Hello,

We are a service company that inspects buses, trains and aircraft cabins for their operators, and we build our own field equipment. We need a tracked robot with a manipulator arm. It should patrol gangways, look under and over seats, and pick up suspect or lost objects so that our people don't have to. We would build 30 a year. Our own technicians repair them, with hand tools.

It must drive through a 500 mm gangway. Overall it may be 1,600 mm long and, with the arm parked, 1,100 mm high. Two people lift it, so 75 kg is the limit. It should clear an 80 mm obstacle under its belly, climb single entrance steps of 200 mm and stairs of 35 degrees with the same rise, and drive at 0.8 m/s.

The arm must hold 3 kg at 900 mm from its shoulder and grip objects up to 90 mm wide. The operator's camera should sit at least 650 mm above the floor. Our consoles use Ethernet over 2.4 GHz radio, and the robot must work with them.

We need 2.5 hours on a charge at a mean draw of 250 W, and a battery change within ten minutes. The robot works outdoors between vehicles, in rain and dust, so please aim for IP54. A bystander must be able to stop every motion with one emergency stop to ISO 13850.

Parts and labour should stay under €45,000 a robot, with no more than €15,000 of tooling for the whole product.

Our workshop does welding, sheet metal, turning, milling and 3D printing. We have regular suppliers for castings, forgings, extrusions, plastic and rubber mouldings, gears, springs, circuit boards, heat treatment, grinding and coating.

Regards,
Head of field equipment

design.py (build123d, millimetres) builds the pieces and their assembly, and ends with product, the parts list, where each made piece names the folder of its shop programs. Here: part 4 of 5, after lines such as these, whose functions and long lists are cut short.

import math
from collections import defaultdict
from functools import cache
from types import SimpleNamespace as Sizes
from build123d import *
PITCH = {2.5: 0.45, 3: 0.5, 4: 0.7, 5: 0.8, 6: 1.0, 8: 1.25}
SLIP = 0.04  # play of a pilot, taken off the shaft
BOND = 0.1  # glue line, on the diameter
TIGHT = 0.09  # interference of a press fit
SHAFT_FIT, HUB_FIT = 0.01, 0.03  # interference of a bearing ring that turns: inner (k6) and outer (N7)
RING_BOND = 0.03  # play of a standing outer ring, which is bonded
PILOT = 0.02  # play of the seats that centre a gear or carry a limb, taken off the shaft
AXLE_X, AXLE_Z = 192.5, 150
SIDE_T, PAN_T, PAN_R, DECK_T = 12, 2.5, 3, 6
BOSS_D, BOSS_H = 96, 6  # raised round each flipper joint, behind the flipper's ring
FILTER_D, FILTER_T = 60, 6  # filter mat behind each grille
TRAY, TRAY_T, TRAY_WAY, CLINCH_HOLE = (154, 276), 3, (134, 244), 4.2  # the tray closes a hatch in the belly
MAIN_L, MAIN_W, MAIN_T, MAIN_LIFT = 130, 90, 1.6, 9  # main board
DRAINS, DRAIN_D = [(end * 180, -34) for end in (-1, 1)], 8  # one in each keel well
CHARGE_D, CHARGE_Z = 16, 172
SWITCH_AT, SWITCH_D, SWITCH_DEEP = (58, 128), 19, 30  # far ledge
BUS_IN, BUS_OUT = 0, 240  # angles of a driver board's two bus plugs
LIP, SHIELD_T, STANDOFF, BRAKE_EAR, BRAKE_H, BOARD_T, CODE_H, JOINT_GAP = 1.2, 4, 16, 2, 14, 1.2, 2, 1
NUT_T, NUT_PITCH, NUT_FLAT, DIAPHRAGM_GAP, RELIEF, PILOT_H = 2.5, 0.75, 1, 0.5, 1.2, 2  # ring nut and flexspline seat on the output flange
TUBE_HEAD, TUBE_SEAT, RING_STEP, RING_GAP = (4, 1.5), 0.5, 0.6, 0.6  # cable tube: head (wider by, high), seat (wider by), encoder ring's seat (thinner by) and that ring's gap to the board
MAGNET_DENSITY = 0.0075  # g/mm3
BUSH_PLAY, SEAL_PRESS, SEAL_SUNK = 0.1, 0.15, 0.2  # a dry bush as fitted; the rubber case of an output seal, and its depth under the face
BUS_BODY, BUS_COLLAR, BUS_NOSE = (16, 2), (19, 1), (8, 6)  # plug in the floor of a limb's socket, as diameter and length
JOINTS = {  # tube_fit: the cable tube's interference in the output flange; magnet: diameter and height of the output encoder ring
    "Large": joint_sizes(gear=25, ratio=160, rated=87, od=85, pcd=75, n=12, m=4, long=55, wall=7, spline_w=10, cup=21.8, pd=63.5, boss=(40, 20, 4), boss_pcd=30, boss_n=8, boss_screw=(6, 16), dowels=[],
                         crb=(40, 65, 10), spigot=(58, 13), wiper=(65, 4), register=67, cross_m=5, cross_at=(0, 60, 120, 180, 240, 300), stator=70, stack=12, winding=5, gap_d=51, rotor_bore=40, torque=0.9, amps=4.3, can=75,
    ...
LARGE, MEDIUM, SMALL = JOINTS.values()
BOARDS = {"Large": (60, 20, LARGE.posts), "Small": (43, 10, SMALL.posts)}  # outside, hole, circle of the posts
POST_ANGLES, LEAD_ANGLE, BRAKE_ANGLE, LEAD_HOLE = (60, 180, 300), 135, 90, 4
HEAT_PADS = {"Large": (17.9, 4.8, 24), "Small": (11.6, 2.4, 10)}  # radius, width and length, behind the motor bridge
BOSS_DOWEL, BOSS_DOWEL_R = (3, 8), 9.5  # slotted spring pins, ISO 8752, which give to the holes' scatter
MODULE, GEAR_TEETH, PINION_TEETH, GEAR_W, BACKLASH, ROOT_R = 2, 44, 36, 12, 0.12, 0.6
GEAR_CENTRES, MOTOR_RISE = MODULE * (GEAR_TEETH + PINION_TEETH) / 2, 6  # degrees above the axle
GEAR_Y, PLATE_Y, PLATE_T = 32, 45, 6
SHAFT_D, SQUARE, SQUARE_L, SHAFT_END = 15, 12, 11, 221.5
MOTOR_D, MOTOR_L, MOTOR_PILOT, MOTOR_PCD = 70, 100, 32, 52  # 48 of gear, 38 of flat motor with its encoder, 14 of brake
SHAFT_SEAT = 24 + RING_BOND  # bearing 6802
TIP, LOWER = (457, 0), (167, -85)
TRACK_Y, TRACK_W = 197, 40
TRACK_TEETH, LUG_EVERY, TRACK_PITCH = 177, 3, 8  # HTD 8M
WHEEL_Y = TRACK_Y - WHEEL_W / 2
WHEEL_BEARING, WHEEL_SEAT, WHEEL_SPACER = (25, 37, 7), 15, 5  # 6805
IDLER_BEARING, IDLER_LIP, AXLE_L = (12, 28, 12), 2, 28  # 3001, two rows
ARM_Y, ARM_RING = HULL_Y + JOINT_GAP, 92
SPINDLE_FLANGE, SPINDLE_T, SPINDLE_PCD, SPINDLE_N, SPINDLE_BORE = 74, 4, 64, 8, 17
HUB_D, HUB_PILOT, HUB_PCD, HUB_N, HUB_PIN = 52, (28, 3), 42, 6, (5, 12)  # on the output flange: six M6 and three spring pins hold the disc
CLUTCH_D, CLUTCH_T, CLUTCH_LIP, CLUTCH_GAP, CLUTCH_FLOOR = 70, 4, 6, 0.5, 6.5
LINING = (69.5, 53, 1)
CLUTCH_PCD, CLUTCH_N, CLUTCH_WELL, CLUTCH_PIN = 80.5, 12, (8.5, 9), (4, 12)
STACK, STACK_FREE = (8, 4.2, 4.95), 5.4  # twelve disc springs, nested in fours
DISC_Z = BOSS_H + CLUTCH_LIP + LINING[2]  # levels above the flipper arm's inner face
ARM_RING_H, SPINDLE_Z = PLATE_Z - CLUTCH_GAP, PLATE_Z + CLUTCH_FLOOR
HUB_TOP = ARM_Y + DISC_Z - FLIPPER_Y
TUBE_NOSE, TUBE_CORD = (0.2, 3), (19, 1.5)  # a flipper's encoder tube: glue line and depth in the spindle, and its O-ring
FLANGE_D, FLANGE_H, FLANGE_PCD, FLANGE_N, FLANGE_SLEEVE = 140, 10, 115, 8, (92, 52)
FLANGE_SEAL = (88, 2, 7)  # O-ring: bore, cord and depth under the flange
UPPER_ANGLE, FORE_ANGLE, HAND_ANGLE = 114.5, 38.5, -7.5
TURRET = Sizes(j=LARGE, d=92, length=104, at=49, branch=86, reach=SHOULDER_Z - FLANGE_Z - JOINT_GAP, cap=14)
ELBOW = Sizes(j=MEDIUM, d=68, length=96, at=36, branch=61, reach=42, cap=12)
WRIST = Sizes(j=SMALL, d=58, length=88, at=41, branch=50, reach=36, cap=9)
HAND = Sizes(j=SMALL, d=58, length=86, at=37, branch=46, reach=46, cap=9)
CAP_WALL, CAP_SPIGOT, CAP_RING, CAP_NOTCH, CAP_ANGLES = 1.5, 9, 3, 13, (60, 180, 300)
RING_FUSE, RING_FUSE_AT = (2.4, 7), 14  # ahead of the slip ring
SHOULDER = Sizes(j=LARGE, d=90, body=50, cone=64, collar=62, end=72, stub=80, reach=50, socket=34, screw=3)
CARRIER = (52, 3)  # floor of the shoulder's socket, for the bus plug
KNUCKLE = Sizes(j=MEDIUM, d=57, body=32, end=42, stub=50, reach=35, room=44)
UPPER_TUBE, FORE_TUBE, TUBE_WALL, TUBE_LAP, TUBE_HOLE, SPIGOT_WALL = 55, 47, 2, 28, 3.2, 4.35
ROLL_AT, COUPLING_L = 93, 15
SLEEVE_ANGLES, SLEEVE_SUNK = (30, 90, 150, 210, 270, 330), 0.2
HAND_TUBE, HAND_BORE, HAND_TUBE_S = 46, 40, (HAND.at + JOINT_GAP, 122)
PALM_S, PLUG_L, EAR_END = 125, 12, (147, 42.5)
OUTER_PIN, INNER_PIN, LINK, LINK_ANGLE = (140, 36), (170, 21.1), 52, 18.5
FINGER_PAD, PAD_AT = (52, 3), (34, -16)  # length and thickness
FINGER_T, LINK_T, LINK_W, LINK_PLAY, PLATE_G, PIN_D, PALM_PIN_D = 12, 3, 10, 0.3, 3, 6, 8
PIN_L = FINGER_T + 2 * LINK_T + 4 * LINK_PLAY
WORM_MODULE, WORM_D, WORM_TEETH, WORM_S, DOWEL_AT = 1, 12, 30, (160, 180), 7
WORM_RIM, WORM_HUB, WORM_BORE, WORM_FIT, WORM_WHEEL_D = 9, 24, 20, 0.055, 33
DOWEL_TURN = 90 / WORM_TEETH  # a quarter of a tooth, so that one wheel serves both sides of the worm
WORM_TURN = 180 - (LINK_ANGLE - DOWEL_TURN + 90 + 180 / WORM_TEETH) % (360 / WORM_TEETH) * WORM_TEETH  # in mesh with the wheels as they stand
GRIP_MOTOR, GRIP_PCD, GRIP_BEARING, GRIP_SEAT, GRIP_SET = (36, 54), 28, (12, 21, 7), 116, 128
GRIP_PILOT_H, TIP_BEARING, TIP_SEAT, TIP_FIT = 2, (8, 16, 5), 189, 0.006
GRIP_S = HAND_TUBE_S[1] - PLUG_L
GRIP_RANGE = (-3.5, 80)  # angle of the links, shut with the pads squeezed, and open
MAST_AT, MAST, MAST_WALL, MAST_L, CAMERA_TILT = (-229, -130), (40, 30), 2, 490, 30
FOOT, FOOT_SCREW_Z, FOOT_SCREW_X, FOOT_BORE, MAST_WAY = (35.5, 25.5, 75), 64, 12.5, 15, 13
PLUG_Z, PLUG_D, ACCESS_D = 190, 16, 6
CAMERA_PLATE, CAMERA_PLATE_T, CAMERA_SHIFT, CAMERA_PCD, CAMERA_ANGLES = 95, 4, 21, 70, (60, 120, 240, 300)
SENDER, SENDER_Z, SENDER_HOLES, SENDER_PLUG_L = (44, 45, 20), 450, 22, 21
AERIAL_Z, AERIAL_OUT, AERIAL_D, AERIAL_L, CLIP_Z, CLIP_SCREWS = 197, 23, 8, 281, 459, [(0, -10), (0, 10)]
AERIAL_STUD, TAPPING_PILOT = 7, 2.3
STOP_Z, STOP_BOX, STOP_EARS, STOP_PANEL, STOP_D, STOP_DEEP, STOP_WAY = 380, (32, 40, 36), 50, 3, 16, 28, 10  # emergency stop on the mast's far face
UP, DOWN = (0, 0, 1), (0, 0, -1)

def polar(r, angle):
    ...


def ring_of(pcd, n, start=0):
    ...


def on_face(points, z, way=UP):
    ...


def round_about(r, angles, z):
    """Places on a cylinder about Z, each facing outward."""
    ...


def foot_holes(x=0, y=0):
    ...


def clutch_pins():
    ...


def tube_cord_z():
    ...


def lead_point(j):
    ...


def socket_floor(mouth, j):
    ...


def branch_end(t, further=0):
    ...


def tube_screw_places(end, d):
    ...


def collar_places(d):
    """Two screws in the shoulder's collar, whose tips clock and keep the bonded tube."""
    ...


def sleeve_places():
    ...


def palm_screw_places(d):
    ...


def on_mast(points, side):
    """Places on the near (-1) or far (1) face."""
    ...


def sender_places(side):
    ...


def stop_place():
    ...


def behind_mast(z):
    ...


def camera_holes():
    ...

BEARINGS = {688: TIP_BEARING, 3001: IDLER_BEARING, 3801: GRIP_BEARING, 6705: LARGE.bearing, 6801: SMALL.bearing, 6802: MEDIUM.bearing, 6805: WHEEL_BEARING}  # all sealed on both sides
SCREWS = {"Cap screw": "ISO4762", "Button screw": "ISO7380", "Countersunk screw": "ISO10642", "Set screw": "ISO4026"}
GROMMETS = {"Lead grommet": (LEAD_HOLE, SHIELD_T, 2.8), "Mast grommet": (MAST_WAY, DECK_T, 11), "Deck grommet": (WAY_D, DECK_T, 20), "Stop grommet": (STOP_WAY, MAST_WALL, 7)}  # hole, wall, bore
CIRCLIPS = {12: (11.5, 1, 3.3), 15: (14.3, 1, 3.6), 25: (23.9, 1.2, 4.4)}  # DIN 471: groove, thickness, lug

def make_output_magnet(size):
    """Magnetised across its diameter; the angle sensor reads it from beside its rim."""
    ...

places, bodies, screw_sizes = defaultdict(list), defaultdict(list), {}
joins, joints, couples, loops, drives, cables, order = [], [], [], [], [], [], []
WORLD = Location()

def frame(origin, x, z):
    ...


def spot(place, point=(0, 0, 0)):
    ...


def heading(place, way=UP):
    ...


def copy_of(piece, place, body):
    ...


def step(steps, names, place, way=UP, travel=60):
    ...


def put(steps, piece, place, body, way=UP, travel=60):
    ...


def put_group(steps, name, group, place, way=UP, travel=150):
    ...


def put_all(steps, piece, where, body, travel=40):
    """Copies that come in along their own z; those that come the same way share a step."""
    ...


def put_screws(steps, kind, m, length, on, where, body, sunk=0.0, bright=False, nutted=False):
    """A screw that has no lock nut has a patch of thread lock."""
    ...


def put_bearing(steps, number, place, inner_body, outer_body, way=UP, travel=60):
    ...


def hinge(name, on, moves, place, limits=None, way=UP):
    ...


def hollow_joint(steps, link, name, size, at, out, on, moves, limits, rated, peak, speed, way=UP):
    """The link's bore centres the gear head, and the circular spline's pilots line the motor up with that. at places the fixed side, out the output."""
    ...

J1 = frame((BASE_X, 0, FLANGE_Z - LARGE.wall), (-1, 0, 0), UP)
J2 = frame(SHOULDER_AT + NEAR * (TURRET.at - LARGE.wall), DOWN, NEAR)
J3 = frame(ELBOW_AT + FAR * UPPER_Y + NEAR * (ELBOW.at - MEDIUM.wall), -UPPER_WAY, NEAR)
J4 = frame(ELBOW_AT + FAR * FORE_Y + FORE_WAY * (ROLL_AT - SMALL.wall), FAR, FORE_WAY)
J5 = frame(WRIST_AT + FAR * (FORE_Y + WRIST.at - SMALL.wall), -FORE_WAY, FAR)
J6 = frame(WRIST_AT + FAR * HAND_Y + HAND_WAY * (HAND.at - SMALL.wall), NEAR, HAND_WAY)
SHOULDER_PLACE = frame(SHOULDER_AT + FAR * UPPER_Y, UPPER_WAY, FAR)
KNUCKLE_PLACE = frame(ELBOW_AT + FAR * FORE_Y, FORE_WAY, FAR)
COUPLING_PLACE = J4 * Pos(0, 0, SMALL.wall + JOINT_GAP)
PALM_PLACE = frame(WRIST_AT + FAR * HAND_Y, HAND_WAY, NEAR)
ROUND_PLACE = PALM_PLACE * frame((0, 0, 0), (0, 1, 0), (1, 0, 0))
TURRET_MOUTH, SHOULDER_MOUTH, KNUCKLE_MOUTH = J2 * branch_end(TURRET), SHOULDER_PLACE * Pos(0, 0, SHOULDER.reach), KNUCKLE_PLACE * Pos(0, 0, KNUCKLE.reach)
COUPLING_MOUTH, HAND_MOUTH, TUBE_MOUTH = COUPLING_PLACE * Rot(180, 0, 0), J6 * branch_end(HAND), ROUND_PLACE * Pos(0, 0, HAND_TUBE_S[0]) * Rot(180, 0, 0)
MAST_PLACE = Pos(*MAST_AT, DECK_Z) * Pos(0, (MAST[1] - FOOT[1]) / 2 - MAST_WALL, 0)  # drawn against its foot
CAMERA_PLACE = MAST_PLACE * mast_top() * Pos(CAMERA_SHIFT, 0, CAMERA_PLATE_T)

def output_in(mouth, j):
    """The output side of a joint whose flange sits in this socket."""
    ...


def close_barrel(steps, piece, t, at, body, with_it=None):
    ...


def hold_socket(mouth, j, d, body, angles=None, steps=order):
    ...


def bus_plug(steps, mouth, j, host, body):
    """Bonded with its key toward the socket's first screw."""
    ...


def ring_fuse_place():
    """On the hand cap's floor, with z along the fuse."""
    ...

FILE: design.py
def arm():
    steps = []
    link = put(steps, "Arm flange", J1, "hull")
    put(steps, "Flange O-ring", J1 * Pos(0, 0, LARGE.wall - FLANGE_H - FLANGE_SEAL[2]), "hull", DOWN)
    hollow_joint(steps, link, "base", "Large", J1, output_in(TURRET_MOUTH, LARGE), "hull", "turret", (-170, 170), 50, 120, 30)
    put_group(order, "arm base", steps, J1, UP, 130)
    put_screws(order, "Cap screw", 6, 12, J1, on_face(ring_of(FLANGE_PCD, FLANGE_N, 180 / FLANGE_N), LARGE.wall), "hull", 6.3, bright=True)

    steps = []
    link = put(steps, "Turret", J2, "turret")
    bus_plug(steps, TURRET_MOUTH, LARGE, link, "turret")
    hollow_joint(steps, link, "shoulder", "Large", J2, output_in(SHOULDER_MOUTH, LARGE), "turret", "upper arm", (UPPER_ANGLE - 180, UPPER_ANGLE), 78, 170, 20, DOWN)
    close_barrel(steps, "Turret cap", TURRET, J2, "turret")
    turret_steps = steps

    def limb(steps, first, first_screws, tube_piece, d, housing_piece, t, at, body):
        end = at * branch_end(t)
        pipe = put(steps, tube_piece, end, body, DOWN)
        housing = put(steps, housing_piece, at, body, (-1, 0, 0))
        put_screws(steps, "Button screw", 3, 6, WORLD, first_screws + tube_screw_places(end, d), body)
        joins.extend([[pipe, first, "glue"], [pipe, housing, "glue"]])
        return housing

    steps, bend = [], UPPER_ANGLE - FORE_ANGLE
    root = put(steps, "Shoulder", SHOULDER_PLACE, "upper arm")
    link = limb(steps, root, [SHOULDER_PLACE * p for p in collar_places(SHOULDER.collar)], "Upper arm tube", UPPER_TUBE, "Elbow housing", ELBOW, J3, "upper arm")
    carrier = put(steps, "Plug carrier", socket_floor(SHOULDER_MOUTH, LARGE) * Pos(0, 0, -CARRIER[1] - BOND), "upper arm")
    joins.append([carrier, root, "glue"])
    bus_plug(steps, SHOULDER_MOUTH * Pos(0, 0, -BOND), LARGE, carrier, "upper arm")
    hollow_joint(steps, link, "elbow", "Medium", J3, output_in(KNUCKLE_MOUTH, MEDIUM), "upper arm", "forearm root", (-150 - bend, 150 - bend), 31, 70, 30, DOWN)
    close_barrel(steps, "Elbow cap", ELBOW, J3, "upper arm")
    put_group(turret_steps, "upper arm", steps, J2, UP, 40)
    hold_socket(SHOULDER_MOUTH, LARGE, SHOULDER.stub, "upper arm", LARGE.cross_at[1:], turret_steps)
    put_group(order, "turret", turret_steps, J1, UP, 40)
    hold_socket(TURRET_MOUTH, LARGE, TURRET.branch, "turret")

    steps = []
    link = put(steps, "Roll sleeve", J4, "forearm root")
    hollow_joint(steps, link, "forearm roll", "Small", J4, output_in(COUPLING_MOUTH, SMALL), "forearm root", "forearm", (-170, 170), 10, 28, 60)
    bus_plug(steps, KNUCKLE_MOUTH, MEDIUM, put(steps, "Knuckle", KNUCKLE_PLACE, "forearm root", (-1, 0, 0)), "forearm root")
    put_screws(steps, "Countersunk screw", 3, 6, J4, sleeve_places(), "forearm root", SLEEVE_SUNK)
    put_group(order, "forearm root", steps, J3, UP, 40)
    hold_socket(KNUCKLE_MOUTH, MEDIUM, KNUCKLE.stub, "forearm root")

    steps, bend = [], FORE_ANGLE - HAND_ANGLE
    root = put(steps, "Roll coupling", COUPLING_PLACE, "forearm")
    link = limb(steps, root, tube_screw_places(COUPLING_PLACE * Pos(0, 0, COUPLING_L), FORE_TUBE), "Forearm tube", FORE_TUBE, "Wrist housing", WRIST, J5, "forearm")
    bus_plug(steps, COUPLING_MOUTH, SMALL, root, "forearm")
    hollow_joint(steps, link, "wrist pitch", "Small", J5, output_in(HAND_MOUTH, SMALL), "forearm", "wrist", (-110 - bend, 110 - bend), 10, 28, 60)
    close_barrel(steps, "Wrist cap", WRIST, J5, "forearm")
    put_group(order, "forearm", steps, J4, UP, 40)
    hold_socket(COUPLING_MOUTH, SMALL, FORE_TUBE, "forearm")

    steps, cap_steps = [], []
    link = put(steps, "Hand housing", J6, "wrist")
    bus_plug(steps, HAND_MOUTH, SMALL, link, "wrist")
    hollow_joint(steps, link, "tool roll", "Small", J6, output_in(TUBE_MOUTH, SMALL), "wrist", "hand", None, 10, 28, 60)
    cap = put(cap_steps, "Hand cap", J6, "wrist")
    joins.append([put(cap_steps, "Slip ring fuse", J6 * ring_fuse_place(), "wrist", (1, 0, 0)), cap, "glue"])
    stem, case = step(cap_steps, [copy_of("Slip ring stem", J6, "wrist"), copy_of("Slip ring case", J6, "hand")], J6)
    joins.extend([[stem, cap, "glue"], [case, f"Small cable tube-{len(places['Small cable tube'])}", "glue"]])  # a dab of silicone at the stem, which lets go with the cap
    close_barrel(steps, "Hand cap", HAND, J6, "wrist", cap_steps)
    put_group(order, "wrist", steps, J5, UP, 40)
    hold_socket(HAND_MOUTH, SMALL, HAND.branch, "wrist")


def gripper():
    steps, sides = [], {1: "upper", -1: "lower"}
    screw = ROUND_PLACE * Rot(0, 0, WORM_TURN)
    block = put(steps, "Palm block", ROUND_PLACE, "hand")
    bearing = put_bearing(steps, 3801, ROUND_PLACE * Pos(0, 0, GRIP_SEAT), "worm", "hand", DOWN)  # two rows: it takes the worm's thrust both ways
    worm = put(steps, "Worm", screw, "worm", UP, 90)
    put(steps, "Circlip 12", screw * Pos(0, 0, GRIP_SEAT - 1), "worm", DOWN)
    tip = put_bearing(steps, 688, ROUND_PLACE * Pos(0, 0, TIP_SEAT), "worm", "hand")
    put(steps, "Bearing spacer", ROUND_PLACE, "hand", DOWN)
    motor = step(steps, [copy_of("Gripper motor", ROUND_PLACE * Pos(0, 0, GRIP_S) * Rot(0, 0, 45), "hand"), copy_of("Gripper motor shaft", ROUND_PLACE * Pos(0, 0, GRIP_S), "worm")], ROUND_PLACE, DOWN)
    put_screws(steps, "Cap screw", 3, 16, ROUND_PLACE, on_face(ring_of(GRIP_PCD, 2, 90), PALM_S), "hand", 3.2)
    put_screws(steps, "Set screw", 3, 4, ROUND_PLACE, round_about(6.5, (90,), GRIP_SET), "worm")
    joins.extend([[bearing[1], block, "glue"], [tip[1], block, "glue"], [tip[0], worm, "press"]])
    hinge("gripper", "hand", "worm", ROUND_PLACE * Pos(0, 0, INNER_PIN[0]), [(LINK_ANGLE - a) * WORM_TEETH for a in reversed(GRIP_RANGE)])
    drives.append({"joint": "gripper", "by": motor, "rated": 0.9, "peak": 1.2, "speed": 500})

    pin_ends = {"hand": []}
    for t, side in sides.items():
        inner, outer, finger, finger_steps, wheel_steps = f"{side} inner link", f"{side} outer link", f"{side} finger", [], []
        root_a, root_b = (PALM_PLACE * Pos(s, t * across, 0) for s, across in (OUTER_PIN, INNER_PIN))
        swing, reach = Rot(0, 0, t * LINK_ANGLE), Pos(*polar(LINK, t * LINK_ANGLE))
        near, far = Pos(0, 0, FINGER_T / 2 + LINK_PLAY), Pos(0, 0, -FINGER_T / 2 - LINK_PLAY - LINK_T)
        joins.append([put(steps, "Palm pin", root_a, "hand"), block, "glue"])
        hub = put(wheel_steps, "Worm hub", root_b * swing, inner)
        wheel = put(wheel_steps, "Worm wheel", root_b * swing * Rot(0, 0, -DOWEL_TURN), inner)
        put_group(steps, f"{side} worm wheel", wheel_steps, PALM_PLACE, (0, t, 0), 60)
        put(steps, "Palm pin", root_b, "hand")
        dowel = put(steps, "Dowel", root_b * swing * Pos(DOWEL_AT, 0, -9), inner)  # m6 in reamed holes, and captive between the palm plates
        upright = root_b * reach * Rot(90 - 90 * t, 0, 0)
        jaw = put(finger_steps, "Finger", upright, finger)
        joins.append([put(finger_steps, "Finger pad", upright * frame((*PAD_AT, 0), (1, 0, 0), (0, -1, 0)), finger), jaw, "glue"])
        joins.extend([[pin, jaw, "glue"] for pin in put_all(finger_steps, "Link pin", [root_a * reach, root_b * reach], finger)] + [[dowel, hub, "press"], [wheel, hub, "press"]])
        put_group(steps, finger, finger_steps, PALM_PLACE, UP, 40)
        for layer, way in ((far, DOWN), (near, UP)):
            joins.append([put(steps, "Inner link", root_b * swing * layer, inner, way), dowel, "press"])
            put(steps, "Outer link", root_a * swing * layer, outer, way)
        pin_ends["hand"] += [root_a, root_b]
        pin_ends[finger] = [root_a * reach, root_b * reach]
        hinge(inner, "hand", inner, root_b, None, (0, 0, t))
        hinge(outer, "hand", outer, root_a, None, (0, 0, t))
        hinge(finger, inner, finger, root_b * reach, None, (0, 0, t))
        loops.append({"between": [finger, outer], "at": spot(root_a * reach), "axis": heading(PALM_PLACE)})
        couples.append({"follows": inner, "drive": "gripper", "ratio": -1 / WORM_TEETH, "between": [wheel, worm]})
    put_all(steps, "Palm plate", [PALM_PLACE * Rot(turn, 0, 0) * Pos(0, 0, PIN_L / 2) for turn in (0, 180)], "hand")
    for body, pins in pin_ends.items():
        plate = PLATE_G * (body == "hand")
        put_screws(steps, "Button screw", 4, 5 + plate, WORLD, [p * Rot(turn, 0, 0) * Pos(0, 0, PIN_L / 2 + plate) for turn in (0, 180) for p in pins], body, bright=True)
    sleeve = put(steps, "Hand tube", ROUND_PLACE, "hand", DOWN, 90)
    put_screws(steps, "Countersunk screw", 3, 8, ROUND_PLACE, palm_screw_places(HAND_TUBE), "hand", 0.1)
    bus_plug(steps, TUBE_MOUTH, SMALL, sleeve, "hand")
    put_group(order, "gripper", steps, ROUND_PLACE, UP, 40)
    hold_socket(TUBE_MOUTH, SMALL, HAND_TUBE, "hand")


def sender_plugs():
    return [MAST_PLACE * on_mast([(0, SENDER_Z)], -1)[0] * frame((SENDER[0] / 2, y, 9), UP, (1, 0, 0)) for y in (-8, 4)]


def mast():
    steps, sender, clip = [], MAST_PLACE * on_mast([(0, SENDER_Z)], -1)[0], MAST_PLACE * behind_mast(CLIP_Z)
    post = put(steps, "Mast", MAST_PLACE, "hull")
    joins.append([put(steps, "Camera plate", CAMERA_PLACE * Pos(0, 0, -CAMERA_PLATE_T), "hull"), post, "weld"])  # TIG fillet
    step(steps, [copy_of(piece, CAMERA_PLACE, "hull") for piece in ("Camera base", "Camera head")], CAMERA_PLACE)
    put_screws(steps, "Button screw", 4, 10, CAMERA_PLACE, on_face(camera_holes(), -CAMERA_PLATE_T, DOWN), "hull")
    step(steps, [copy_of("Video sender", sender, "hull"), *[copy_of("Sender plug", place, "hull") for place in sender_plugs()]], sender)
    put_screws(steps, "Cap screw", 3, 8, MAST_PLACE, sender_places(1), "hull", MAST[1] - MAST_WALL)
    joins.extend([plug, post, "snap"] for plug in put_all(steps, "Access plug", [MAST_PLACE * p for p in sender_places(1)], "hull"))
    stop, stop_steps = MAST_PLACE * stop_place(), []
    joins.append([put(steps, "Stop grommet", stop, "hull"), post, "snap"])
    put(stop_steps, "Stop housing", stop, "hull")
    step(stop_steps, [copy_of(piece, stop * Pos(0, 0, STOP_BOX[2]), "hull") for piece in ("Emergency stop", "Emergency stop head")], stop)
    put(stop_steps, "Emergency stop nut", stop * on_face([(0, 0)], STOP_BOX[2] - STOP_PANEL, DOWN)[0], "hull")
    put_group(steps, "emergency stop", stop_steps, stop, UP, 40)
    put_all(steps, "Tapping screw", [stop * p for p in on_face(ring_of(STOP_EARS, 2, 90), 2.5)], "hull", 45)
    put(steps, "Aerial", MAST_PLACE * behind_mast(AERIAL_Z), "hull")
    nut, inward = copy_of("Aerial nut", MAST_PLACE * behind_mast(AERIAL_Z) * Pos(0, 0, -MAST_WALL) * Rot(180, 0, 90), "hull"), MAST[0] / 2 - MAST_WALL - 2
    steps.append({"put": [nut], "path": [[inward, 0, 0], [0, 0, PLUG_Z - AERIAL_Z], [0, -MAST[1], 0]]})  # through the plug's hole
    put(steps, "Aerial clip", clip, "hull", (1, 0, 0), 22)
    put_all(steps, "Tapping screw", [clip * p for p in on_face(CLIP_SCREWS, 2.5)], "hull", 12)
    joins.append([put(steps, "Hole plug", MAST_PLACE * on_mast([(0, PLUG_Z)], -1)[0], "hull"), post, "snap"])
    put_group(order, "mast", steps, WORLD, UP, 90)
    put_screws(order, "Button screw", 4, 10, MAST_PLACE, on_mast([(x, FOOT_SCREW_Z) for x, _ in foot_holes()], -1), "hull")


# ======== What each piece is
HULL_PAINT, ARM_PAINT, HAND_PAINT, SILVER = "#323d52 paint", "#1b1e28 paint", "#3a4a68 paint", "aluminium"
ALU, STRONG_ALU, SHEET_ALU, SHAFT_STEEL = "aluminium 6061-T6", "aluminium 7075-T6", "aluminium 5052-H32", "alloy steel 42CrMo4"

MADE = [
    (ALU, HULL_PAINT, ["Side plate", "Deck", "Battery box", "Battery lid", "Front housing", "Service cover", "Mast", "Camera plate"]),
    (SHEET_ALU, HULL_PAINT, ["Belly pan", "Tray"]),
    ("PA12", HULL_PAINT, ["Grille"]),
    (ALU, SILVER, ["Motor plate", "Pillar", "Sleeve lid", "Idler disc", "Drive wheel", "Rim ring", "Wheel spacer", "Mast foot", "Wrist cap"]),
    (STRONG_ALU, SILVER, ["Flipper arm", "Flipper frame", "Hub cap"]),
    (ALU, ARM_PAINT, ["Arm flange", "Turret", "Turret cap", "Shoulder", "Upper arm tube", "Elbow housing", "Elbow cap", "Knuckle", "Roll sleeve", "Roll coupling", "Forearm tube", "Wrist housing", "Hand housing", "Hand cap", "Hand tube", "Palm block"]),
    (ALU, HAND_PAINT, ["Palm plate", "Finger"]),
    ("stainless steel 304", HAND_PAINT, ["Inner link", "Outer link"]),
    ("stainless steel 304", "stainless steel", ["Gear washer", *[f"{size} {part}" for size in JOINTS for part in ("clamp ring", "cable tube")]]),
    ("stainless steel 303", "stainless steel", ["Idler axle", "Link pin", "Spindle", "Palm pin"]),
    (SHAFT_STEEL, "steel", ["Track shaft", *[f"{size} rotor shaft" for size in JOINTS]]),
    ("case-hardening steel 16MnCr5", "steel", ["Track gear", "Track pinion"]),
    (ALU, SILVER, [f"{size} {part}" for size in JOINTS for part in ("gear housing", "motor housing", "end shield")]),
    (STRONG_ALU, SILVER, [f"{size} output flange" for size in JOINTS]),
    ("stainless steel 420", "stainless steel", ["Worm"]),
    ("acetal (POM)", "#252c3b plastic", ["Upper rail", "Lower rail"]),
    ("PA12", "black plastic", ["Aerial clip", "Gear guard"]),
    ("rubber NR", "#2b2f36 rubber", ["Track"]),
    ("rubber EPDM", "black rubber", ["Battery gasket", "Battery mat", "Tray gasket", "Cover gasket"]),
    ("foam", "black foam", ["Battery pad"]),
    ("FR4", "green", ["Main board", "Large driver board", "Small driver board"]),
    ("rubber NBR", "#2b2f36 rubber", ["Finger pad"]),
    (ALU, SILVER, ["Joint barrel", "Bearing spacer"]),
    (SHAFT_STEEL, "steel", ["Drive insert"]),
    ("PA12", "yellow plastic", ["Stop housing"]),
    (STRONG_ALU, SILVER, ["Flipper output flange", "Pressure plate"]),
    ("stainless steel 304", "stainless steel", ["Flipper encoder tube"]),
    ("stainless steel 420", "stainless steel", ["Clutch disc"]),
    (ALU, SILVER, ["Plug carrier"]),
    ("phosphor bronze", "bronze", ["Worm hub"]),
]

SPRINGY, STAINLESS, ZINC_FLAKE = {"flexible": True}, {"finish": "stainless steel"}, {"finish": "black zinc flake"}


def bought(name, material, finish, grams, *threads):
    return {"bought": name, "material": material, "finish": finish, "grams": grams, **({"threads": [t for group in threads for t in group]} if threads else {})}


def thread(points, d, z0, z1, male=False, pitch=None):
    return [{"male": male, "d": d, "pitch": pitch or PITCH[d], "from": [x, y, z0], "to": [x, y, z1]} for x, y in points]


def piece_list():
    middle, keel = [(0, 0)], thread([(-15, 0), (15, 0)], 4, 0, 8)
    track_motor = "flat brushless gear motor 70 x 100, 24 V 200 W, two-stage planetary 29 to 1, 110 rpm, 16.5 N m, with encoder and 1 N m brake"
    grip_motor = "brushless planetary gear motor 36 mm, 24 V 12 W, 85 rpm, 0.9 N m, with encoder and a built-in driver with safe torque off that limits it to 1.2 N m"
    fan, stop = "axial fan 60 x 60 x 15, 12 V 1.5 W, 28 m3/h", "emergency stop for a 16.2 mm hole, 30 mm mushroom, 27 high, twist release, 2 NC"
    switch = "latching push switch for a 19.2 mm hole, flush, 24 V 5 A, IP65"
    special = {3001: ("double-row angular contact ball bearing", 30), 3801: ("double-row angular contact ball bearing", 8), 6705: ("thin-section ball bearing", 7)}  # kind, grams
    camera, sender, slip = "pan-tilt dome camera 95 mm, 12 V 6 W, IP66", "video server 12 V 5 W, sends H.264 over Ethernet, with sealed plugs for a camera's video and control", "capsule slip ring 6 mm, 6 ways, 24 V 1.5 A"
    pieces = {name: {"folder": name.lower().replace(" ", "_"), "material": material, "finish": finish} for material, finish, names in MADE for name in names}
    pieces |= {name: {"bought": f"{SCREWS[kind]} M{m}x{length}"} | (STAINLESS if name.startswith("Stainless") else ZINC_FLAKE) for name, (kind, m, length) in screw_sizes.items()}
    pieces |= {f"Bearing {number} {ring} ring": bought("{} {}-2RS, {} x {} x {}".format(special[number][0], number, *BEARINGS[number]), "bearing steel", "ground steel", special[number][1] / 2)
               if number in special else {"bought": f"BEARING {number}"} for number in BEARINGS for ring in ("inner", "outer")}
    pieces |= {f"Circlip {d}": bought(f"shaft circlip DIN 471 {d} x {t}, groove {groove} x {t + 0.1:.1f}", "spring steel", "blackened spring steel", round(d * t / 18, 1)) | SPRINGY
               for d, (groove, t, _) in CIRCLIPS.items()}
    for size, j in JOINTS.items():
        spline, cup, wave, stator, rollers, brake = j.grams
        reducer = f"strain wave reducer, high-torque hollow cup component set {j.gear}, {j.ratio} to 1, {j.rated} N m"  # spline, boss and wave generator are drilled and bored to order
        motor = f"frameless torque motor {j.stator} x {j.stack}, bore {j.rotor_bore}, {j.torque} N m, 24 V, wound for {j.amps} A"
        bearing, ring_brake = "crossed roller bearing {} x {} x {}, sealed".format(*j.crb), "slim spring-applied brake {1} N m, 24 V 4 W, {0} x {2}".format(*j.brake, BRAKE_H)
        pieces |= {
            f"{size} circular spline": bought(reducer, "cast iron", "grey steel", spline), f"{size} flexspline": bought(reducer, "alloy steel", "bright steel", cup),
            f"{size} wave generator": bought(reducer, "bearing steel", "bright steel", wave), f"{size} stator": bought(motor, "laminated silicon steel", "steel", 0.66 * stator),
            f"{size} windings": bought(motor, "copper, potted", "copper", 0.34 * stator), f"{size} rotor": bought(motor, "steel ring with neodymium magnets", "nickel", 0.26 * stator),
            f"{size} roller bearing outer ring": bought(bearing, "bearing steel", "ground steel", 0.5 * rollers), f"{size} roller bearing inner ring": bought(bearing, "bearing steel", "ground steel", 0.5 * rollers),
            f"{size} brake": bought(ring_brake, "steel", "blackened steel", 0.9 * brake), f"{size} brake disc": bought(ring_brake, "steel with friction lining", "brown", 0.1 * brake),
            f"{size} motor encoder ring": bought(f"reflective optical encoder disc on its hub, {j.code} x {2 * j.hub:g} x 2, 12.5 lines a mm", "aluminium", "chrome", j.code / 20),
            f"{size} output encoder ring": bought(f"magnetic encoder ring {j.magnet[0]} x {j.tube[0] - RING_STEP:g} x {j.magnet[1]}, N48SH, two poles, absolute", "sintered neodymium", "nickel",
                                                  round(MAGNET_DENSITY * make_output_magnet(size).volume, 1)),
            f"{size} wave washer": bought(f"gap-type wave washer that clings in a {j.bearing[1]} mm seat, 1.5 free, 0.5 fitted", "spring steel", "blackened spring steel", 0.5) | SPRINGY,
            f"{size} output seal": bought("rotary shaft seal with dust lip, rubber-cased, {} x {} x {}".format(j.spigot[0], *j.wiper), "rubber NBR", "black rubber", round(j.wiper[0] * j.wiper[1] / 70, 1)),
        }
        for flange in (f"{size} output flange", *["Flipper output flange"] * (j is LARGE)):
            pieces[flange]["threads"] = thread(middle, j.crb[0], -j.crb[2], j.boss_z, True, NUT_PITCH)
        pieces[f"{size} clamp ring"]["threads"] = thread(middle, j.crb[0], 0, NUT_T, False, NUT_PITCH)
    connector = "keyed round blind-mate {}, two power poles of 12 A for 1 mm2 and three signal poles, crimp contacts, for a {} mm bore"
    for size in BOARDS:
        j = JOINTS[size]
        pieces |= {
            f"{size} tube bush": bought(f"polymer plain bush {j.tube[0]} x {j.shaft_bore} x {j.bush}, runs dry, {BUSH_PLAY} of play on an h6 shaft when pressed in", "bearing polymer", "grey plastic", round(j.tube[0] * j.bush / 450, 1)),
            f"{size} lip seal": bought("rotary shaft seal without spring, {} x {} x {}".format(j.tube[0], *j.seal), "rubber NBR", "black rubber", round(j.seal[0] / 20, 1)),
            f"{size} bus socket": bought(connector.format("socket", j.head), "PBT", "black plastic", j.head / 4),
        }
    return pieces | {
        "Track motor": bought(track_motor, "aluminium", "black paint", 1250, thread(ring_of(MOTOR_PCD, 4, 45), 5, 0, -12.5)), "Track motor shaft": bought(track_motor, "steel", "steel", 62),
        "Gripper motor": bought(grip_motor, "steel", "steel", 190, thread(ring_of(GRIP_PCD, 4, 45), 3, 0, -7.5)), "Gripper motor shaft": bought(grip_motor, "steel", "steel", 10),
        "Fan frame": bought(fan, "PBT", "black plastic", 30), "Fan impeller": bought(fan, "PBT", "black plastic", 12),
        "Track servo drive": bought("brushless servo drive 24 V, 12 A, 25 A peak, CAN, brake output, safe torque off", "aluminium", "#274a8c paint", 95),
        "Contactor": bought("DC contactor 24 V coil 4 W, 100 A, with precharge and a mirror contact", "PBT", "black plastic", 190, keel),
        "Main fuse": bought("fuse holder with a bolt-down fuse 80 A and blade fuses 10 A and 5 A, 58 V", "PA6", "#b02820 plastic", 50, keel),
        "Distribution block": bought("two-pole distribution block 100 A, sealed, with electronic breakers that reset at power-up: four 20 A, six 10 A", "PA6", "grey plastic", 130, keel),
        "Brake chopper": bought("brake chopper with resistor, clamps at 31 V, 200 W for 10 s, potted", "aluminium", "aluminium", 90, keel),
        "Charging diode": bought("ideal-diode module 60 V 15 A, potted", "aluminium", "black paint", 20, keel),
        "Filter mat": bought(f"water-repellent filter mat for a 60 mm fan, {FILTER_D} x {FILTER_T}, IP54", "polyester felt", "dark grey", 2),
        "Drain valve": bought(f"duckbill drain valve for an {DRAIN_D} mm hole, {PAN_T} mm wall", "rubber EPDM", "black rubber", 0.4),
        "Socket cap": bought("push-on sealing cap for a 21 mm collar", "rubber EPDM", "black rubber", 1.5),
        "Slip ring fuse": bought("axial fuse 2.4 x 7, 1.5 A, 125 V", "ceramic", "green", 0.2),
        "Worm wheel": bought(f"throated worm wheel without hub, module {WORM_MODULE}, {WORM_TEETH} teeth, one start right-hand, for a {WORM_D} mm worm, {WORM_RIM} wide, plain bore {WORM_BORE} H6", "bronze CuSn12Ni", "bronze", 34),
        "Bus plug": bought(connector.format("plug", BUS_BODY[0]), "PBT", "grey plastic", 3),
        "Battery plug": bought("keyed blind-mate battery plug with flange, two poles of 100 A and a charging pole of 15 A, crimp contacts", "PBT", "grey plastic", 45),
        "Clutch lining": bought("sintered bronze friction ring {} x {} x {}, friction 0.3".format(*LINING), "sintered bronze", "bronze", 10),
        "Clutch spring": bought(f"stack of 12 disc springs DIN 2093 A 8 x 4.2 x 0.4, nested in fours, {STACK_FREE} free, 840 N at {STACK[2]}", "spring steel", ZINC_FLAKE["finish"], 1.4),
        "Clutch dowel": {"bought": "ISO2338 {}x{}".format(*CLUTCH_PIN)} | STAINLESS, "Tube O-ring": {"bought": "ORING {}x{}".format(*TUBE_CORD)},
        "Hub pin": bought("slotted spring pin ISO 8752 {} x {}, 5.5 across when free".format(*HUB_PIN), "spring steel", ZINC_FLAKE["finish"], 1.2),
        "Battery": bought("lithium-ion battery 25.9 V 27 Ah, 700 Wh, with protection, thermistor, lifting strap and a blind-mate socket in its underside, 80 A", "cells in a plastic case", "#2a62b8 plastic", 4500),
        "Computer": bought("embedded computer 12 V 25 W with Ethernet switch and CAN", "aluminium", "black paint", 380),
        "Radio": bought("broadband Ethernet radio for video and control, 2.4 GHz, 12 V 8 W, for one outside aerial", "aluminium", "aluminium", 150),
        "Emergency stop": bought(stop, "PA6", "yellow plastic", 10, thread(middle, STOP_D, 0, -9.5, True, 1)), "Emergency stop head": bought(stop, "PA6", "red plastic", 6),
        "Emergency stop nut": bought("fixing ring M16x1, 20 across, 4 high", "PA6", "grey plastic", 1.5, thread(middle, STOP_D, 0, 4, False, 1)),
        "Main switch": bought(switch, "stainless steel", "stainless steel", 25, thread(middle, SWITCH_D, 0, -16, True, 1)),
        "Switch nut": bought("hex lock nut M19x1, 22 across flats, 3 high", "brass", "nickel", 4, thread(middle, SWITCH_D, 0, 3, False, 1)),
        "Charging socket": bought("sealed charging socket 16 mm, 2 pins, 60 V 10 A", "brass", "nickel", 18, thread(middle, CHARGE_D, 0, -13, True, 1)),
        "Socket nut": bought("hex lock nut M16x1, 19 across flats, 2.5 high", "brass", "nickel", 2, thread(middle, CHARGE_D, 0, 2.5, False, 1)),
        "Camera base": bought(camera, "aluminium", "white paint", 300, thread(camera_holes(), 4, 0, 8)), "Camera head": bought(camera, "PC", "#14161c plastic", 180),
        "Video sender": bought(sender, "aluminium", HAND_PAINT, 80, thread([(x * SENDER_HOLES / 2, 0) for x in (-1, 1)], 3, 0, 8)), "Sender plug": bought(sender, "brass", "chrome", 8),
        "Aerial": bought("rod aerial 2.4 GHz, 280 long, with elbow and M8 x 0.75 stud", "plastic", "#1b1e28 plastic", 35, thread(middle, 8, 0, -AERIAL_STUD, True, 0.75)),
        "Hole plug": bought("hole plug 16 mm, flat head 20, panel 0.8 to 3.2", "PA66", "#5a648c plastic", 1), "Access plug": bought("hole plug 6 mm, flat head 8.5, panel 0.8 to 2.5", "PA66", "black plastic", 0.2),
        **{name: bought(f"sleeve grommet for a {hole} mm hole, bore {bore}, {wall} mm wall", "rubber EPDM", "black rubber", round(hole * wall / 110, 1)) for name, (hole, wall, bore) in GROMMETS.items()},
        "Track belt": bought(f"endless timing belt HTD {TRACK_TEETH * TRACK_PITCH}-8M-{TRACK_W}, aramid cord, nylon-faced teeth, back ground for bonding", "rubber CR", "#2b2f36 rubber", 280),
        **{f"{size} thermal pad": bought(f"self-adhesive thermal pad {length} x {width} x 4.3, 6 W/mK", "silicone", "#8fa6c8 rubber", 0.5) for size, (_, width, length) in HEAT_PADS.items()},
        "Slip ring case": bought(slip, "stainless steel", "steel", 2), "Slip ring stem": bought(slip, "PBT", "black plastic", 1),
        "Board post": bought("male-female hexagon standoff M2.5 x 16 + 6, 5 across flats, brass", "brass", "brass", 2.7, thread(middle, 2.5, -0.675, -6, True), thread(middle, 2.5, STANDOFF, STANDOFF - 5)),
        "Main board post": {"bought": f"STANDOFF M3x{TRAY_T + MAIN_LIFT}"},
        "Key": bought("square-ended parallel key DIN6885 B 5 x 5 x 12, steel C45", "steel C45", "bright steel", 2.4),
        "Lock nut M4": {"bought": "ISO10511 M4"} | STAINLESS, "Tension lock nut": {"bought": "ISO4035 M8"} | STAINLESS, "Aerial nut": {"bought": "ISO4035 M8x0.75"} | STAINLESS, "Clinch nut": {"bought": "CLINCH M3"},
        "Tapping screw": {"bought": "TAPPING 2.9x6.5"} | ZINC_FLAKE, "Dowel": {"bought": "ISO2338 3x18"},
        "Boss dowel": bought("slotted spring pin ISO 8752 {} x {}, 3.4 across when free".format(*BOSS_DOWEL), "spring steel", "blackened spring steel", 0.3) | SPRINGY,
        "Flange O-ring": {"bought": "ORING {}x{}".format(*FLANGE_SEAL)},
    }


def tolerances():
    """Seats and pilots that are held closer than ISO 2768-mK, as (point on the axis, diameter, band) and, where it is finer than 0.8, Ra. Sizes hold after coating."""
    barrels = {"Arm flange": LARGE, "Turret": LARGE, "Elbow housing": MEDIUM, "Roll sleeve": SMALL, "Wrist housing": SMALL, "Hand housing": SMALL}
    sockets = {"Turret": (branch_end(TURRET), LARGE), "Shoulder": (Pos(0, 0, SHOULDER.reach), LARGE), "Knuckle": (Pos(0, 0, KNUCKLE.reach), MEDIUM), "Roll coupling": (Rot(180, 0, 0), SMALL),
               "Hand housing": (branch_end(HAND), SMALL), "Hand tube": (Pos(0, 0, HAND_TUBE_S[0]) * Rot(180, 0, 0), SMALL)}
    on_axis = lambda *rounds: [((0, 0, z), *rest) for z, *rest in rounds]
    fits = defaultdict(list, {name: on_axis((-20, j.od, "H7"), (j.seal_z + 1, j.wiper[0], "H8")) for name, j in barrels.items()} | {
        "Side plate": [((end * AXLE_X, AXLE_Z, z), d, band) for end in (-1, 1) for z, d, band in ((2, LARGE.od, "H7"), (SIDE_T + BOSS_H - 2, LARGE.wiper[0], "H8"))],
        "Joint barrel": on_axis((-20, LARGE.od, "H7")),
        "Motor plate": [((0, 0, PLATE_T - 2), SHAFT_SEAT, "H7"), ((GEAR_CENTRES, 0, PLATE_T / 2), MOTOR_PILOT, "H7")],
        "Track shaft": on_axis((GEAR_Y + GEAR_W / 2, SHAFT_D - PILOT, "h6")),
        "Track gear": on_axis((GEAR_W / 2, SHAFT_D, "H7")), "Track pinion": on_axis((GEAR_W / 2, SHAFT_D, "H7")),
        "Flipper arm": on_axis((DISC_Z + 2, CLUTCH_D, "H7")),
        "Clutch disc": on_axis((CLUTCH_T / 2, CLUTCH_D - SLIP, "h7"), (CLUTCH_T / 2, HUB_PILOT[0], "H7")),
        "Pressure plate": on_axis((CLUTCH_FLOOR + 2, SPINDLE_FLANGE, "H7")) + [((*point, 2), CLUTCH_PIN[0], "H7") for point in clutch_pins()],
        "Spindle": on_axis((SPINDLE_T / 2, SPINDLE_FLANGE - SLIP, "h7"), (WHEEL_Y + WHEEL_SEAT - ARM_Y - SPINDLE_Z + 3, WHEEL_BEARING[0], "h6")),
        "Flipper frame": [((*point, 0), IDLER_BEARING[1] + RING_BOND, "H7") for point in (TIP, LOWER)],
        "Idler axle": on_axis((0, IDLER_BEARING[0] - PILOT, "h6"), (3 - AXLE_L / 2, IDLER_BEARING[0] - PILOT, "h6")),
        "Idler disc": on_axis((3, IDLER_BEARING[0], "H7")),
        "Drive wheel": on_axis((WHEEL_SEAT + 5, WHEEL_BEARING[1] - HUB_FIT, "H7")),
        "Hub cap": on_axis((-1, WHEEL_BEARING[1] - HUB_FIT - SLIP, "h7")),
        "Palm block": on_axis((GRIP_SEAT + 3, GRIP_BEARING[1] + RING_BOND, "H7"), (TIP_SEAT + 3, TIP_BEARING[1] + RING_BOND, "H7")),
        "Worm": on_axis((GRIP_SEAT + 3, GRIP_BEARING[0], "h6"), (TIP_SEAT + 2, TIP_BEARING[0] + TIP_FIT, "h6")),
        "Worm hub": on_axis((0, WORM_BORE + WORM_FIT, "h6"), (0, PALM_PIN_D, "H7")) + [((DOWEL_AT, 0, 0), 3, "H7")],
        "Palm plate": [((s, side * t, PLATE_G / 2), PIN_D, "H7") for s, t in (OUTER_PIN, INNER_PIN) for side in (-1, 1)],
        "Palm pin": on_axis((0, PALM_PIN_D - SLIP, "h7"), *[(side * (PIN_L + PLATE_G) / 2, PIN_D - PILOT, "h7") for side in (-1, 1)]),
        "Link pin": on_axis((0, PIN_D - SLIP, "h7")),
        "Flipper output flange": on_axis((HUB_TOP + 1, HUB_PILOT[0] - PILOT, "h7"), (HUB_TOP, LARGE.head, "H8")),
        "Flipper encoder tube": on_axis((tube_cord_z(), LARGE.head - 1.6 * TUBE_CORD[1], "h9")),
    })
    for name, (mouth, j) in sockets.items():
        fits[name].append((spot(mouth, (0, 0, -2)), j.spigot[0], "H7"))
    fits["Hand tube"] += on_axis((HAND_TUBE_S[1] - 2, HAND_BORE, "H7"))
    fits["Arm flange"] += on_axis((LARGE.wall - FLANGE_H - FLANGE_SEAL[2], FLANGE_SLEEVE[0] - 1.6 * FLANGE_SEAL[1], "h9"))
    for size, j in JOINTS.items():
        for flange, pipe, play in ((f"{size} output flange", f"{size} cable tube", -j.tube_fit), *[("Flipper output flange", "Flipper encoder tube", SLIP)] * (j is LARGE)):
            fits[flange] += on_axis((-3, j.crb[0] + SHAFT_FIT, "h6"), (j.boss_z - 1, j.boss[1] - PILOT, "h6"), (j.seal_z + 1, j.spigot[0] - PILOT, "h6", 0.4), (-3, j.tube[0] + TUBE_SEAT, "H6"))
            fits[pipe] += on_axis((j.spline_z, j.tube[0], "h6", 0.4), (-3, j.tube[0] + TUBE_SEAT - play, "h5"), (j.tube_end + 1, j.tube[0] - RING_STEP, "h7"))
        fits |= {f"{size} gear housing": on_axis((-5, j.od - PILOT, "h6"), (-5, j.crb[1] + RING_BOND, "H6"), (j.spline_z + 1, j.register, "H6")),
                 f"{size} motor housing": on_axis((j.motor_z + 0.5, j.register, "H6"), (j.front_z + 2, j.bearing[1], "H6"), (j.stack_z - 5, j.stator + 0.05, "H7"), (j.shield_z - 2, j.stator + 1, "H7")),
                 f"{size} end shield": on_axis((j.shield_z - 2, j.stator + 1 + TIGHT, "h7"), (j.rear_z + 2, j.bearing[1], "H7")),
                 f"{size} rotor shaft": on_axis(*[(z + 2, j.bearing[0] + SHAFT_FIT, "h6") for z in (j.front_z, j.rear_z)], (j.spline_z - 2, 2 * j.hub, "h6"), (j.shaft_end + 4, j.shaft_bore, "H7"))}
    return {name: {"general": "ISO 2768-mK", "features": [{"at": list(at), "d": round(d, 3), "size": band, "ra": ra[0] if ra else 0.8} for at, d, band, *ra in features]} for name, features in fits.items()}


# ======== Wiring
# Battery rail, 25.9 V (21 to 29.4), 80 A: battery - main fuse - contactor - distribution block; the minus lead goes straight to the block.
#   The pack is lowered onto its plug and lifted off it, which also bares the fuse holder, dead.
# Drive rail, behind the contactor: four 20 A branches (2.5 mm2) to the track servo drives, each with three 2.5 mm2 phases and a signal cable to its motor;
#   10 A branches to the brake chopper, to the four flipper joints and to the arm, whose bus runs from board to board through the joints' cable tubes.
#   Each pole is 1 mm2 all the way, as two ETFE cores of AWG 20 (1.3 across), one to each of a board plug's two 6.5 A contacts; the limbs' plugs bear 12 A. So the breaker guards the whole chain.
#   The arm takes 9 A with every axis at its rated torque and speed on an empty pack; the controller shares the peaks out under 10 A.
#   A 1.5 A fuse guards the slip ring and the thin cores to the gripper motor. A driver board feeds its joint's stator and brake and reads both encoders.
#   Leads are threaded on the bench with bare crimp contacts, which then click into their housings; a limb's plug mates as the limb is pushed onto its flange.
# Control rail, ahead of the contactor, 4 A: the main fuse holder's 5 A fuse - main switch - main board. The board makes 12 V 5 A, with fused outlets for the computer (2.1 A), the radio (0.7 A)
#   and the mast (camera 0.5 A, video sender 0.4 A), and for the fans; and 3.3 V for its controller, inertial sensor and CAN.
# Charging: socket - diode - the main fuse holder's 10 A fuse - battery, so the socket's pins are dead without a charger.
# Stop circuit, two channels: one contact of the button feeds the contactor coil, the other the safe-torque-off line, which runs with the CAN pair to every drive: tracks, flippers, arm and gripper.
#   Without that line a driver board's bridge sleeps and a second switch opens its brake coil, whatever the controller and the drive rail do.
#   The main board reads both channels and the contactor's mirror contact, and keeps the coil off after a stop, a lost link or a disagreement until the operator resets it.
#   Without the drive rail every brake closes; camera and radio stay on.
# Leads are tied to the pillars. The ties, and the slack that lets the tray down and the deck up, are not drawn
RED, BLACK, GREY = ["red rubber"], ["black rubber"], ["grey rubber"]
PAIR, PHASES = RED + BLACK, ["brown rubber", "black rubber", "blue rubber"]
POWER, CORE = 2 * RED + 2 * BLACK, 1.3
BUS, THIN_BUS, THIN_CORE = POWER + GREY, PAIR + GREY, 0.8  # grey: the CAN pair, twisted with the safe-torque-off line


def cable(d, cores, *runs, flat=None):
    """Cores side by side through corners, given as (body, place, points ...), bent to three diameters and a little more. flat: the way across them, if they lie in a row."""
    corners = [(body, Vector(spot(place, p))) for body, place, *points in runs for p in points]
    legs = [(b - a).normalized() for (_, a), (_, b) in zip(corners, corners[1:])]
    spread = 0.52 * d / math.sin(math.pi / len(cores)) if len(cores) > 1 else 0
    for k, (finish, across) in enumerate(zip(cores, ring_of(2 * spread, len(cores)))):
        aside, through = Vector(flat) * (1.04 * d * (k - (len(cores) - 1) / 2)) if flat else Plane((0, 0, 0), z_dir=legs[0]).from_local_coords(across), []
        for (body, corner), before, after in zip(corners, legs[:1] + legs, legs + legs[-1:]):
            mitre = aside - before * (aside.dot(before + after) / before.dot(before + after))
            aside, reach = mitre - after * mitre.dot(after), 3.2 * d * math.tan(math.radians(before.get_angle(after)) / 2)
            ends = [(mitre - before * reach, before), (mitre + after * reach, after)] if reach > 0.1 else [(mitre, after)]
            through += [[body, [round(v, 2) for v in corner + shift], [round(v, 4) for v in way]] for shift, way in ends]
        cables.append({"d": d, "finish": finish, "through": through})


def plug_point(j, angle, inward=0.0, behind=0.0):
    """The mouth of a bus plug on the back of a driver board."""
    return (*polar(BOARDS[j.board][0] / 2 - 3 - inward, angle), j.board_z - BOARD_T - 1.2 - behind)


def wire_joint(j, at, body):
    rim = BOARDS[j.board][0] / 2
    cable(1.1, PHASES, (body, at, (*lead_point(j), j.stack_end - j.winding), (*lead_point(j), j.brake_z - BRAKE_H + 2), (*polar(rim - 2.5, LEAD_ANGLE), j.board_z)))
    cable(0.8, PAIR, (body, at, (*polar(rim - 4.2, BRAKE_ANGLE), j.brake_z - BRAKE_H), (*polar(rim - 4.2, BRAKE_ANGLE), j.board_z)))


def out_of(j, at, fixed, moving):
    """From a driver board round into the cable tube, and along it to the socket in the output flange."""
    start, loop = plug_point(j, BUS_OUT, 3), j.tube_end - 2.4 * CORE
    cable(CORE, BUS, (fixed, at, start, (*start[:2], loop), (0, 0, loop), (0, 0, j.board_z + 8)), (moving, at, (0, 0, j.wall)))


def behind_plug(mouth, j, body):
    return body, socket_floor(mouth, j), (0, 0, -BUS_BODY[1])


def into(t, at, body, *before):
    """From a housing's branch through its slot and the motor housing's notch to the driver board."""
    j, r, end = t.j, (t.j.can + t.j.od) / 4 + 0.3, plug_point(t.j, BUS_IN, 5)
    slant = j.od / 2 + 4 if t in (TURRET, HAND) else t.reach + 6
    cable(CORE, BUS, *before, (body, at, (slant, 0, j.wall - t.at), (r, 0, min(j.wall - t.at, j.rim_z - 4.5)), (r, 0, end[2] - 0.4), (end[0], 0, end[2] - 0.4)), flat=heading(at, (0, 1, 0)))


def wire_arm():
    chain = (LARGE, J1, "hull"), (LARGE, J2, "turret"), (MEDIUM, J3, "upper arm"), (SMALL, J4, "forearm root"), (SMALL, J5, "forearm"), (SMALL, J6, "wrist")
    for j, at, body in chain:
        wire_joint(j, at, body)
    for (j, at, body), (*_, moving) in zip(chain, chain[1:]):
        out_of(j, at, body, moving)
    into(TURRET, J2, "turret", behind_plug(TURRET_MOUTH, LARGE, "turret"))
    into(ELBOW, J3, "upper arm", behind_plug(SHOULDER_MOUTH, LARGE, "upper arm"), ("upper arm", SHOULDER_PLACE, (0, 0, 0)))
    entry = plug_point(SMALL, BUS_IN, 2)
    cable(CORE, BUS, behind_plug(KNUCKLE_MOUTH, MEDIUM, "forearm root"), ("forearm root", KNUCKLE_PLACE, (0, 0, entry[0])), ("forearm root", J4, entry), flat=heading(J4, (0, 1, 0)))
    into(WRIST, J5, "forearm", behind_plug(COUPLING_MOUTH, SMALL, "forearm"))
    into(HAND, J6, "wrist", behind_plug(HAND_MOUTH, SMALL, "wrist"))
    start, floor, fuse = plug_point(SMALL, BUS_OUT, 3), SMALL.wall - HAND.length - HAND.cap + CAP_WALL, J6 * ring_fuse_place()
    cable(THIN_CORE, BLACK + GREY, ("wrist", J6, start, (*start[:2], floor + 2), (*polar(1.6, BUS_OUT), floor + 2)))
    cable(CORE, RED, ("wrist", J6, start), ("wrist", fuse, (0, 0, -4), (0, 0, 0)))
    cable(THIN_CORE, RED, ("wrist", fuse, (0, 0, RING_FUSE[1]), (0.6, 0, RING_FUSE_AT - 1.6)))
    cable(THIN_CORE, THIN_BUS, ("hand", J6, (1.5, 0, SMALL.tube_end + 13), (0, 0, SMALL.tube_end + 30), (0, 0, SMALL.wall)))
    back = GRIP_S - GRIP_MOTOR[1]  # half a turn of the motor's lead lets its contacts be clicked into the plug outside the tube
    cable(THIN_CORE, THIN_BUS, behind_plug(TUBE_MOUTH, SMALL, "hand"), ("hand", ROUND_PLACE, *[(*polar(r, a), back - 2) for r, a in ((0, 0), (13, 0), (13, 60), (13, 120))], (*polar(13, 150), back)))
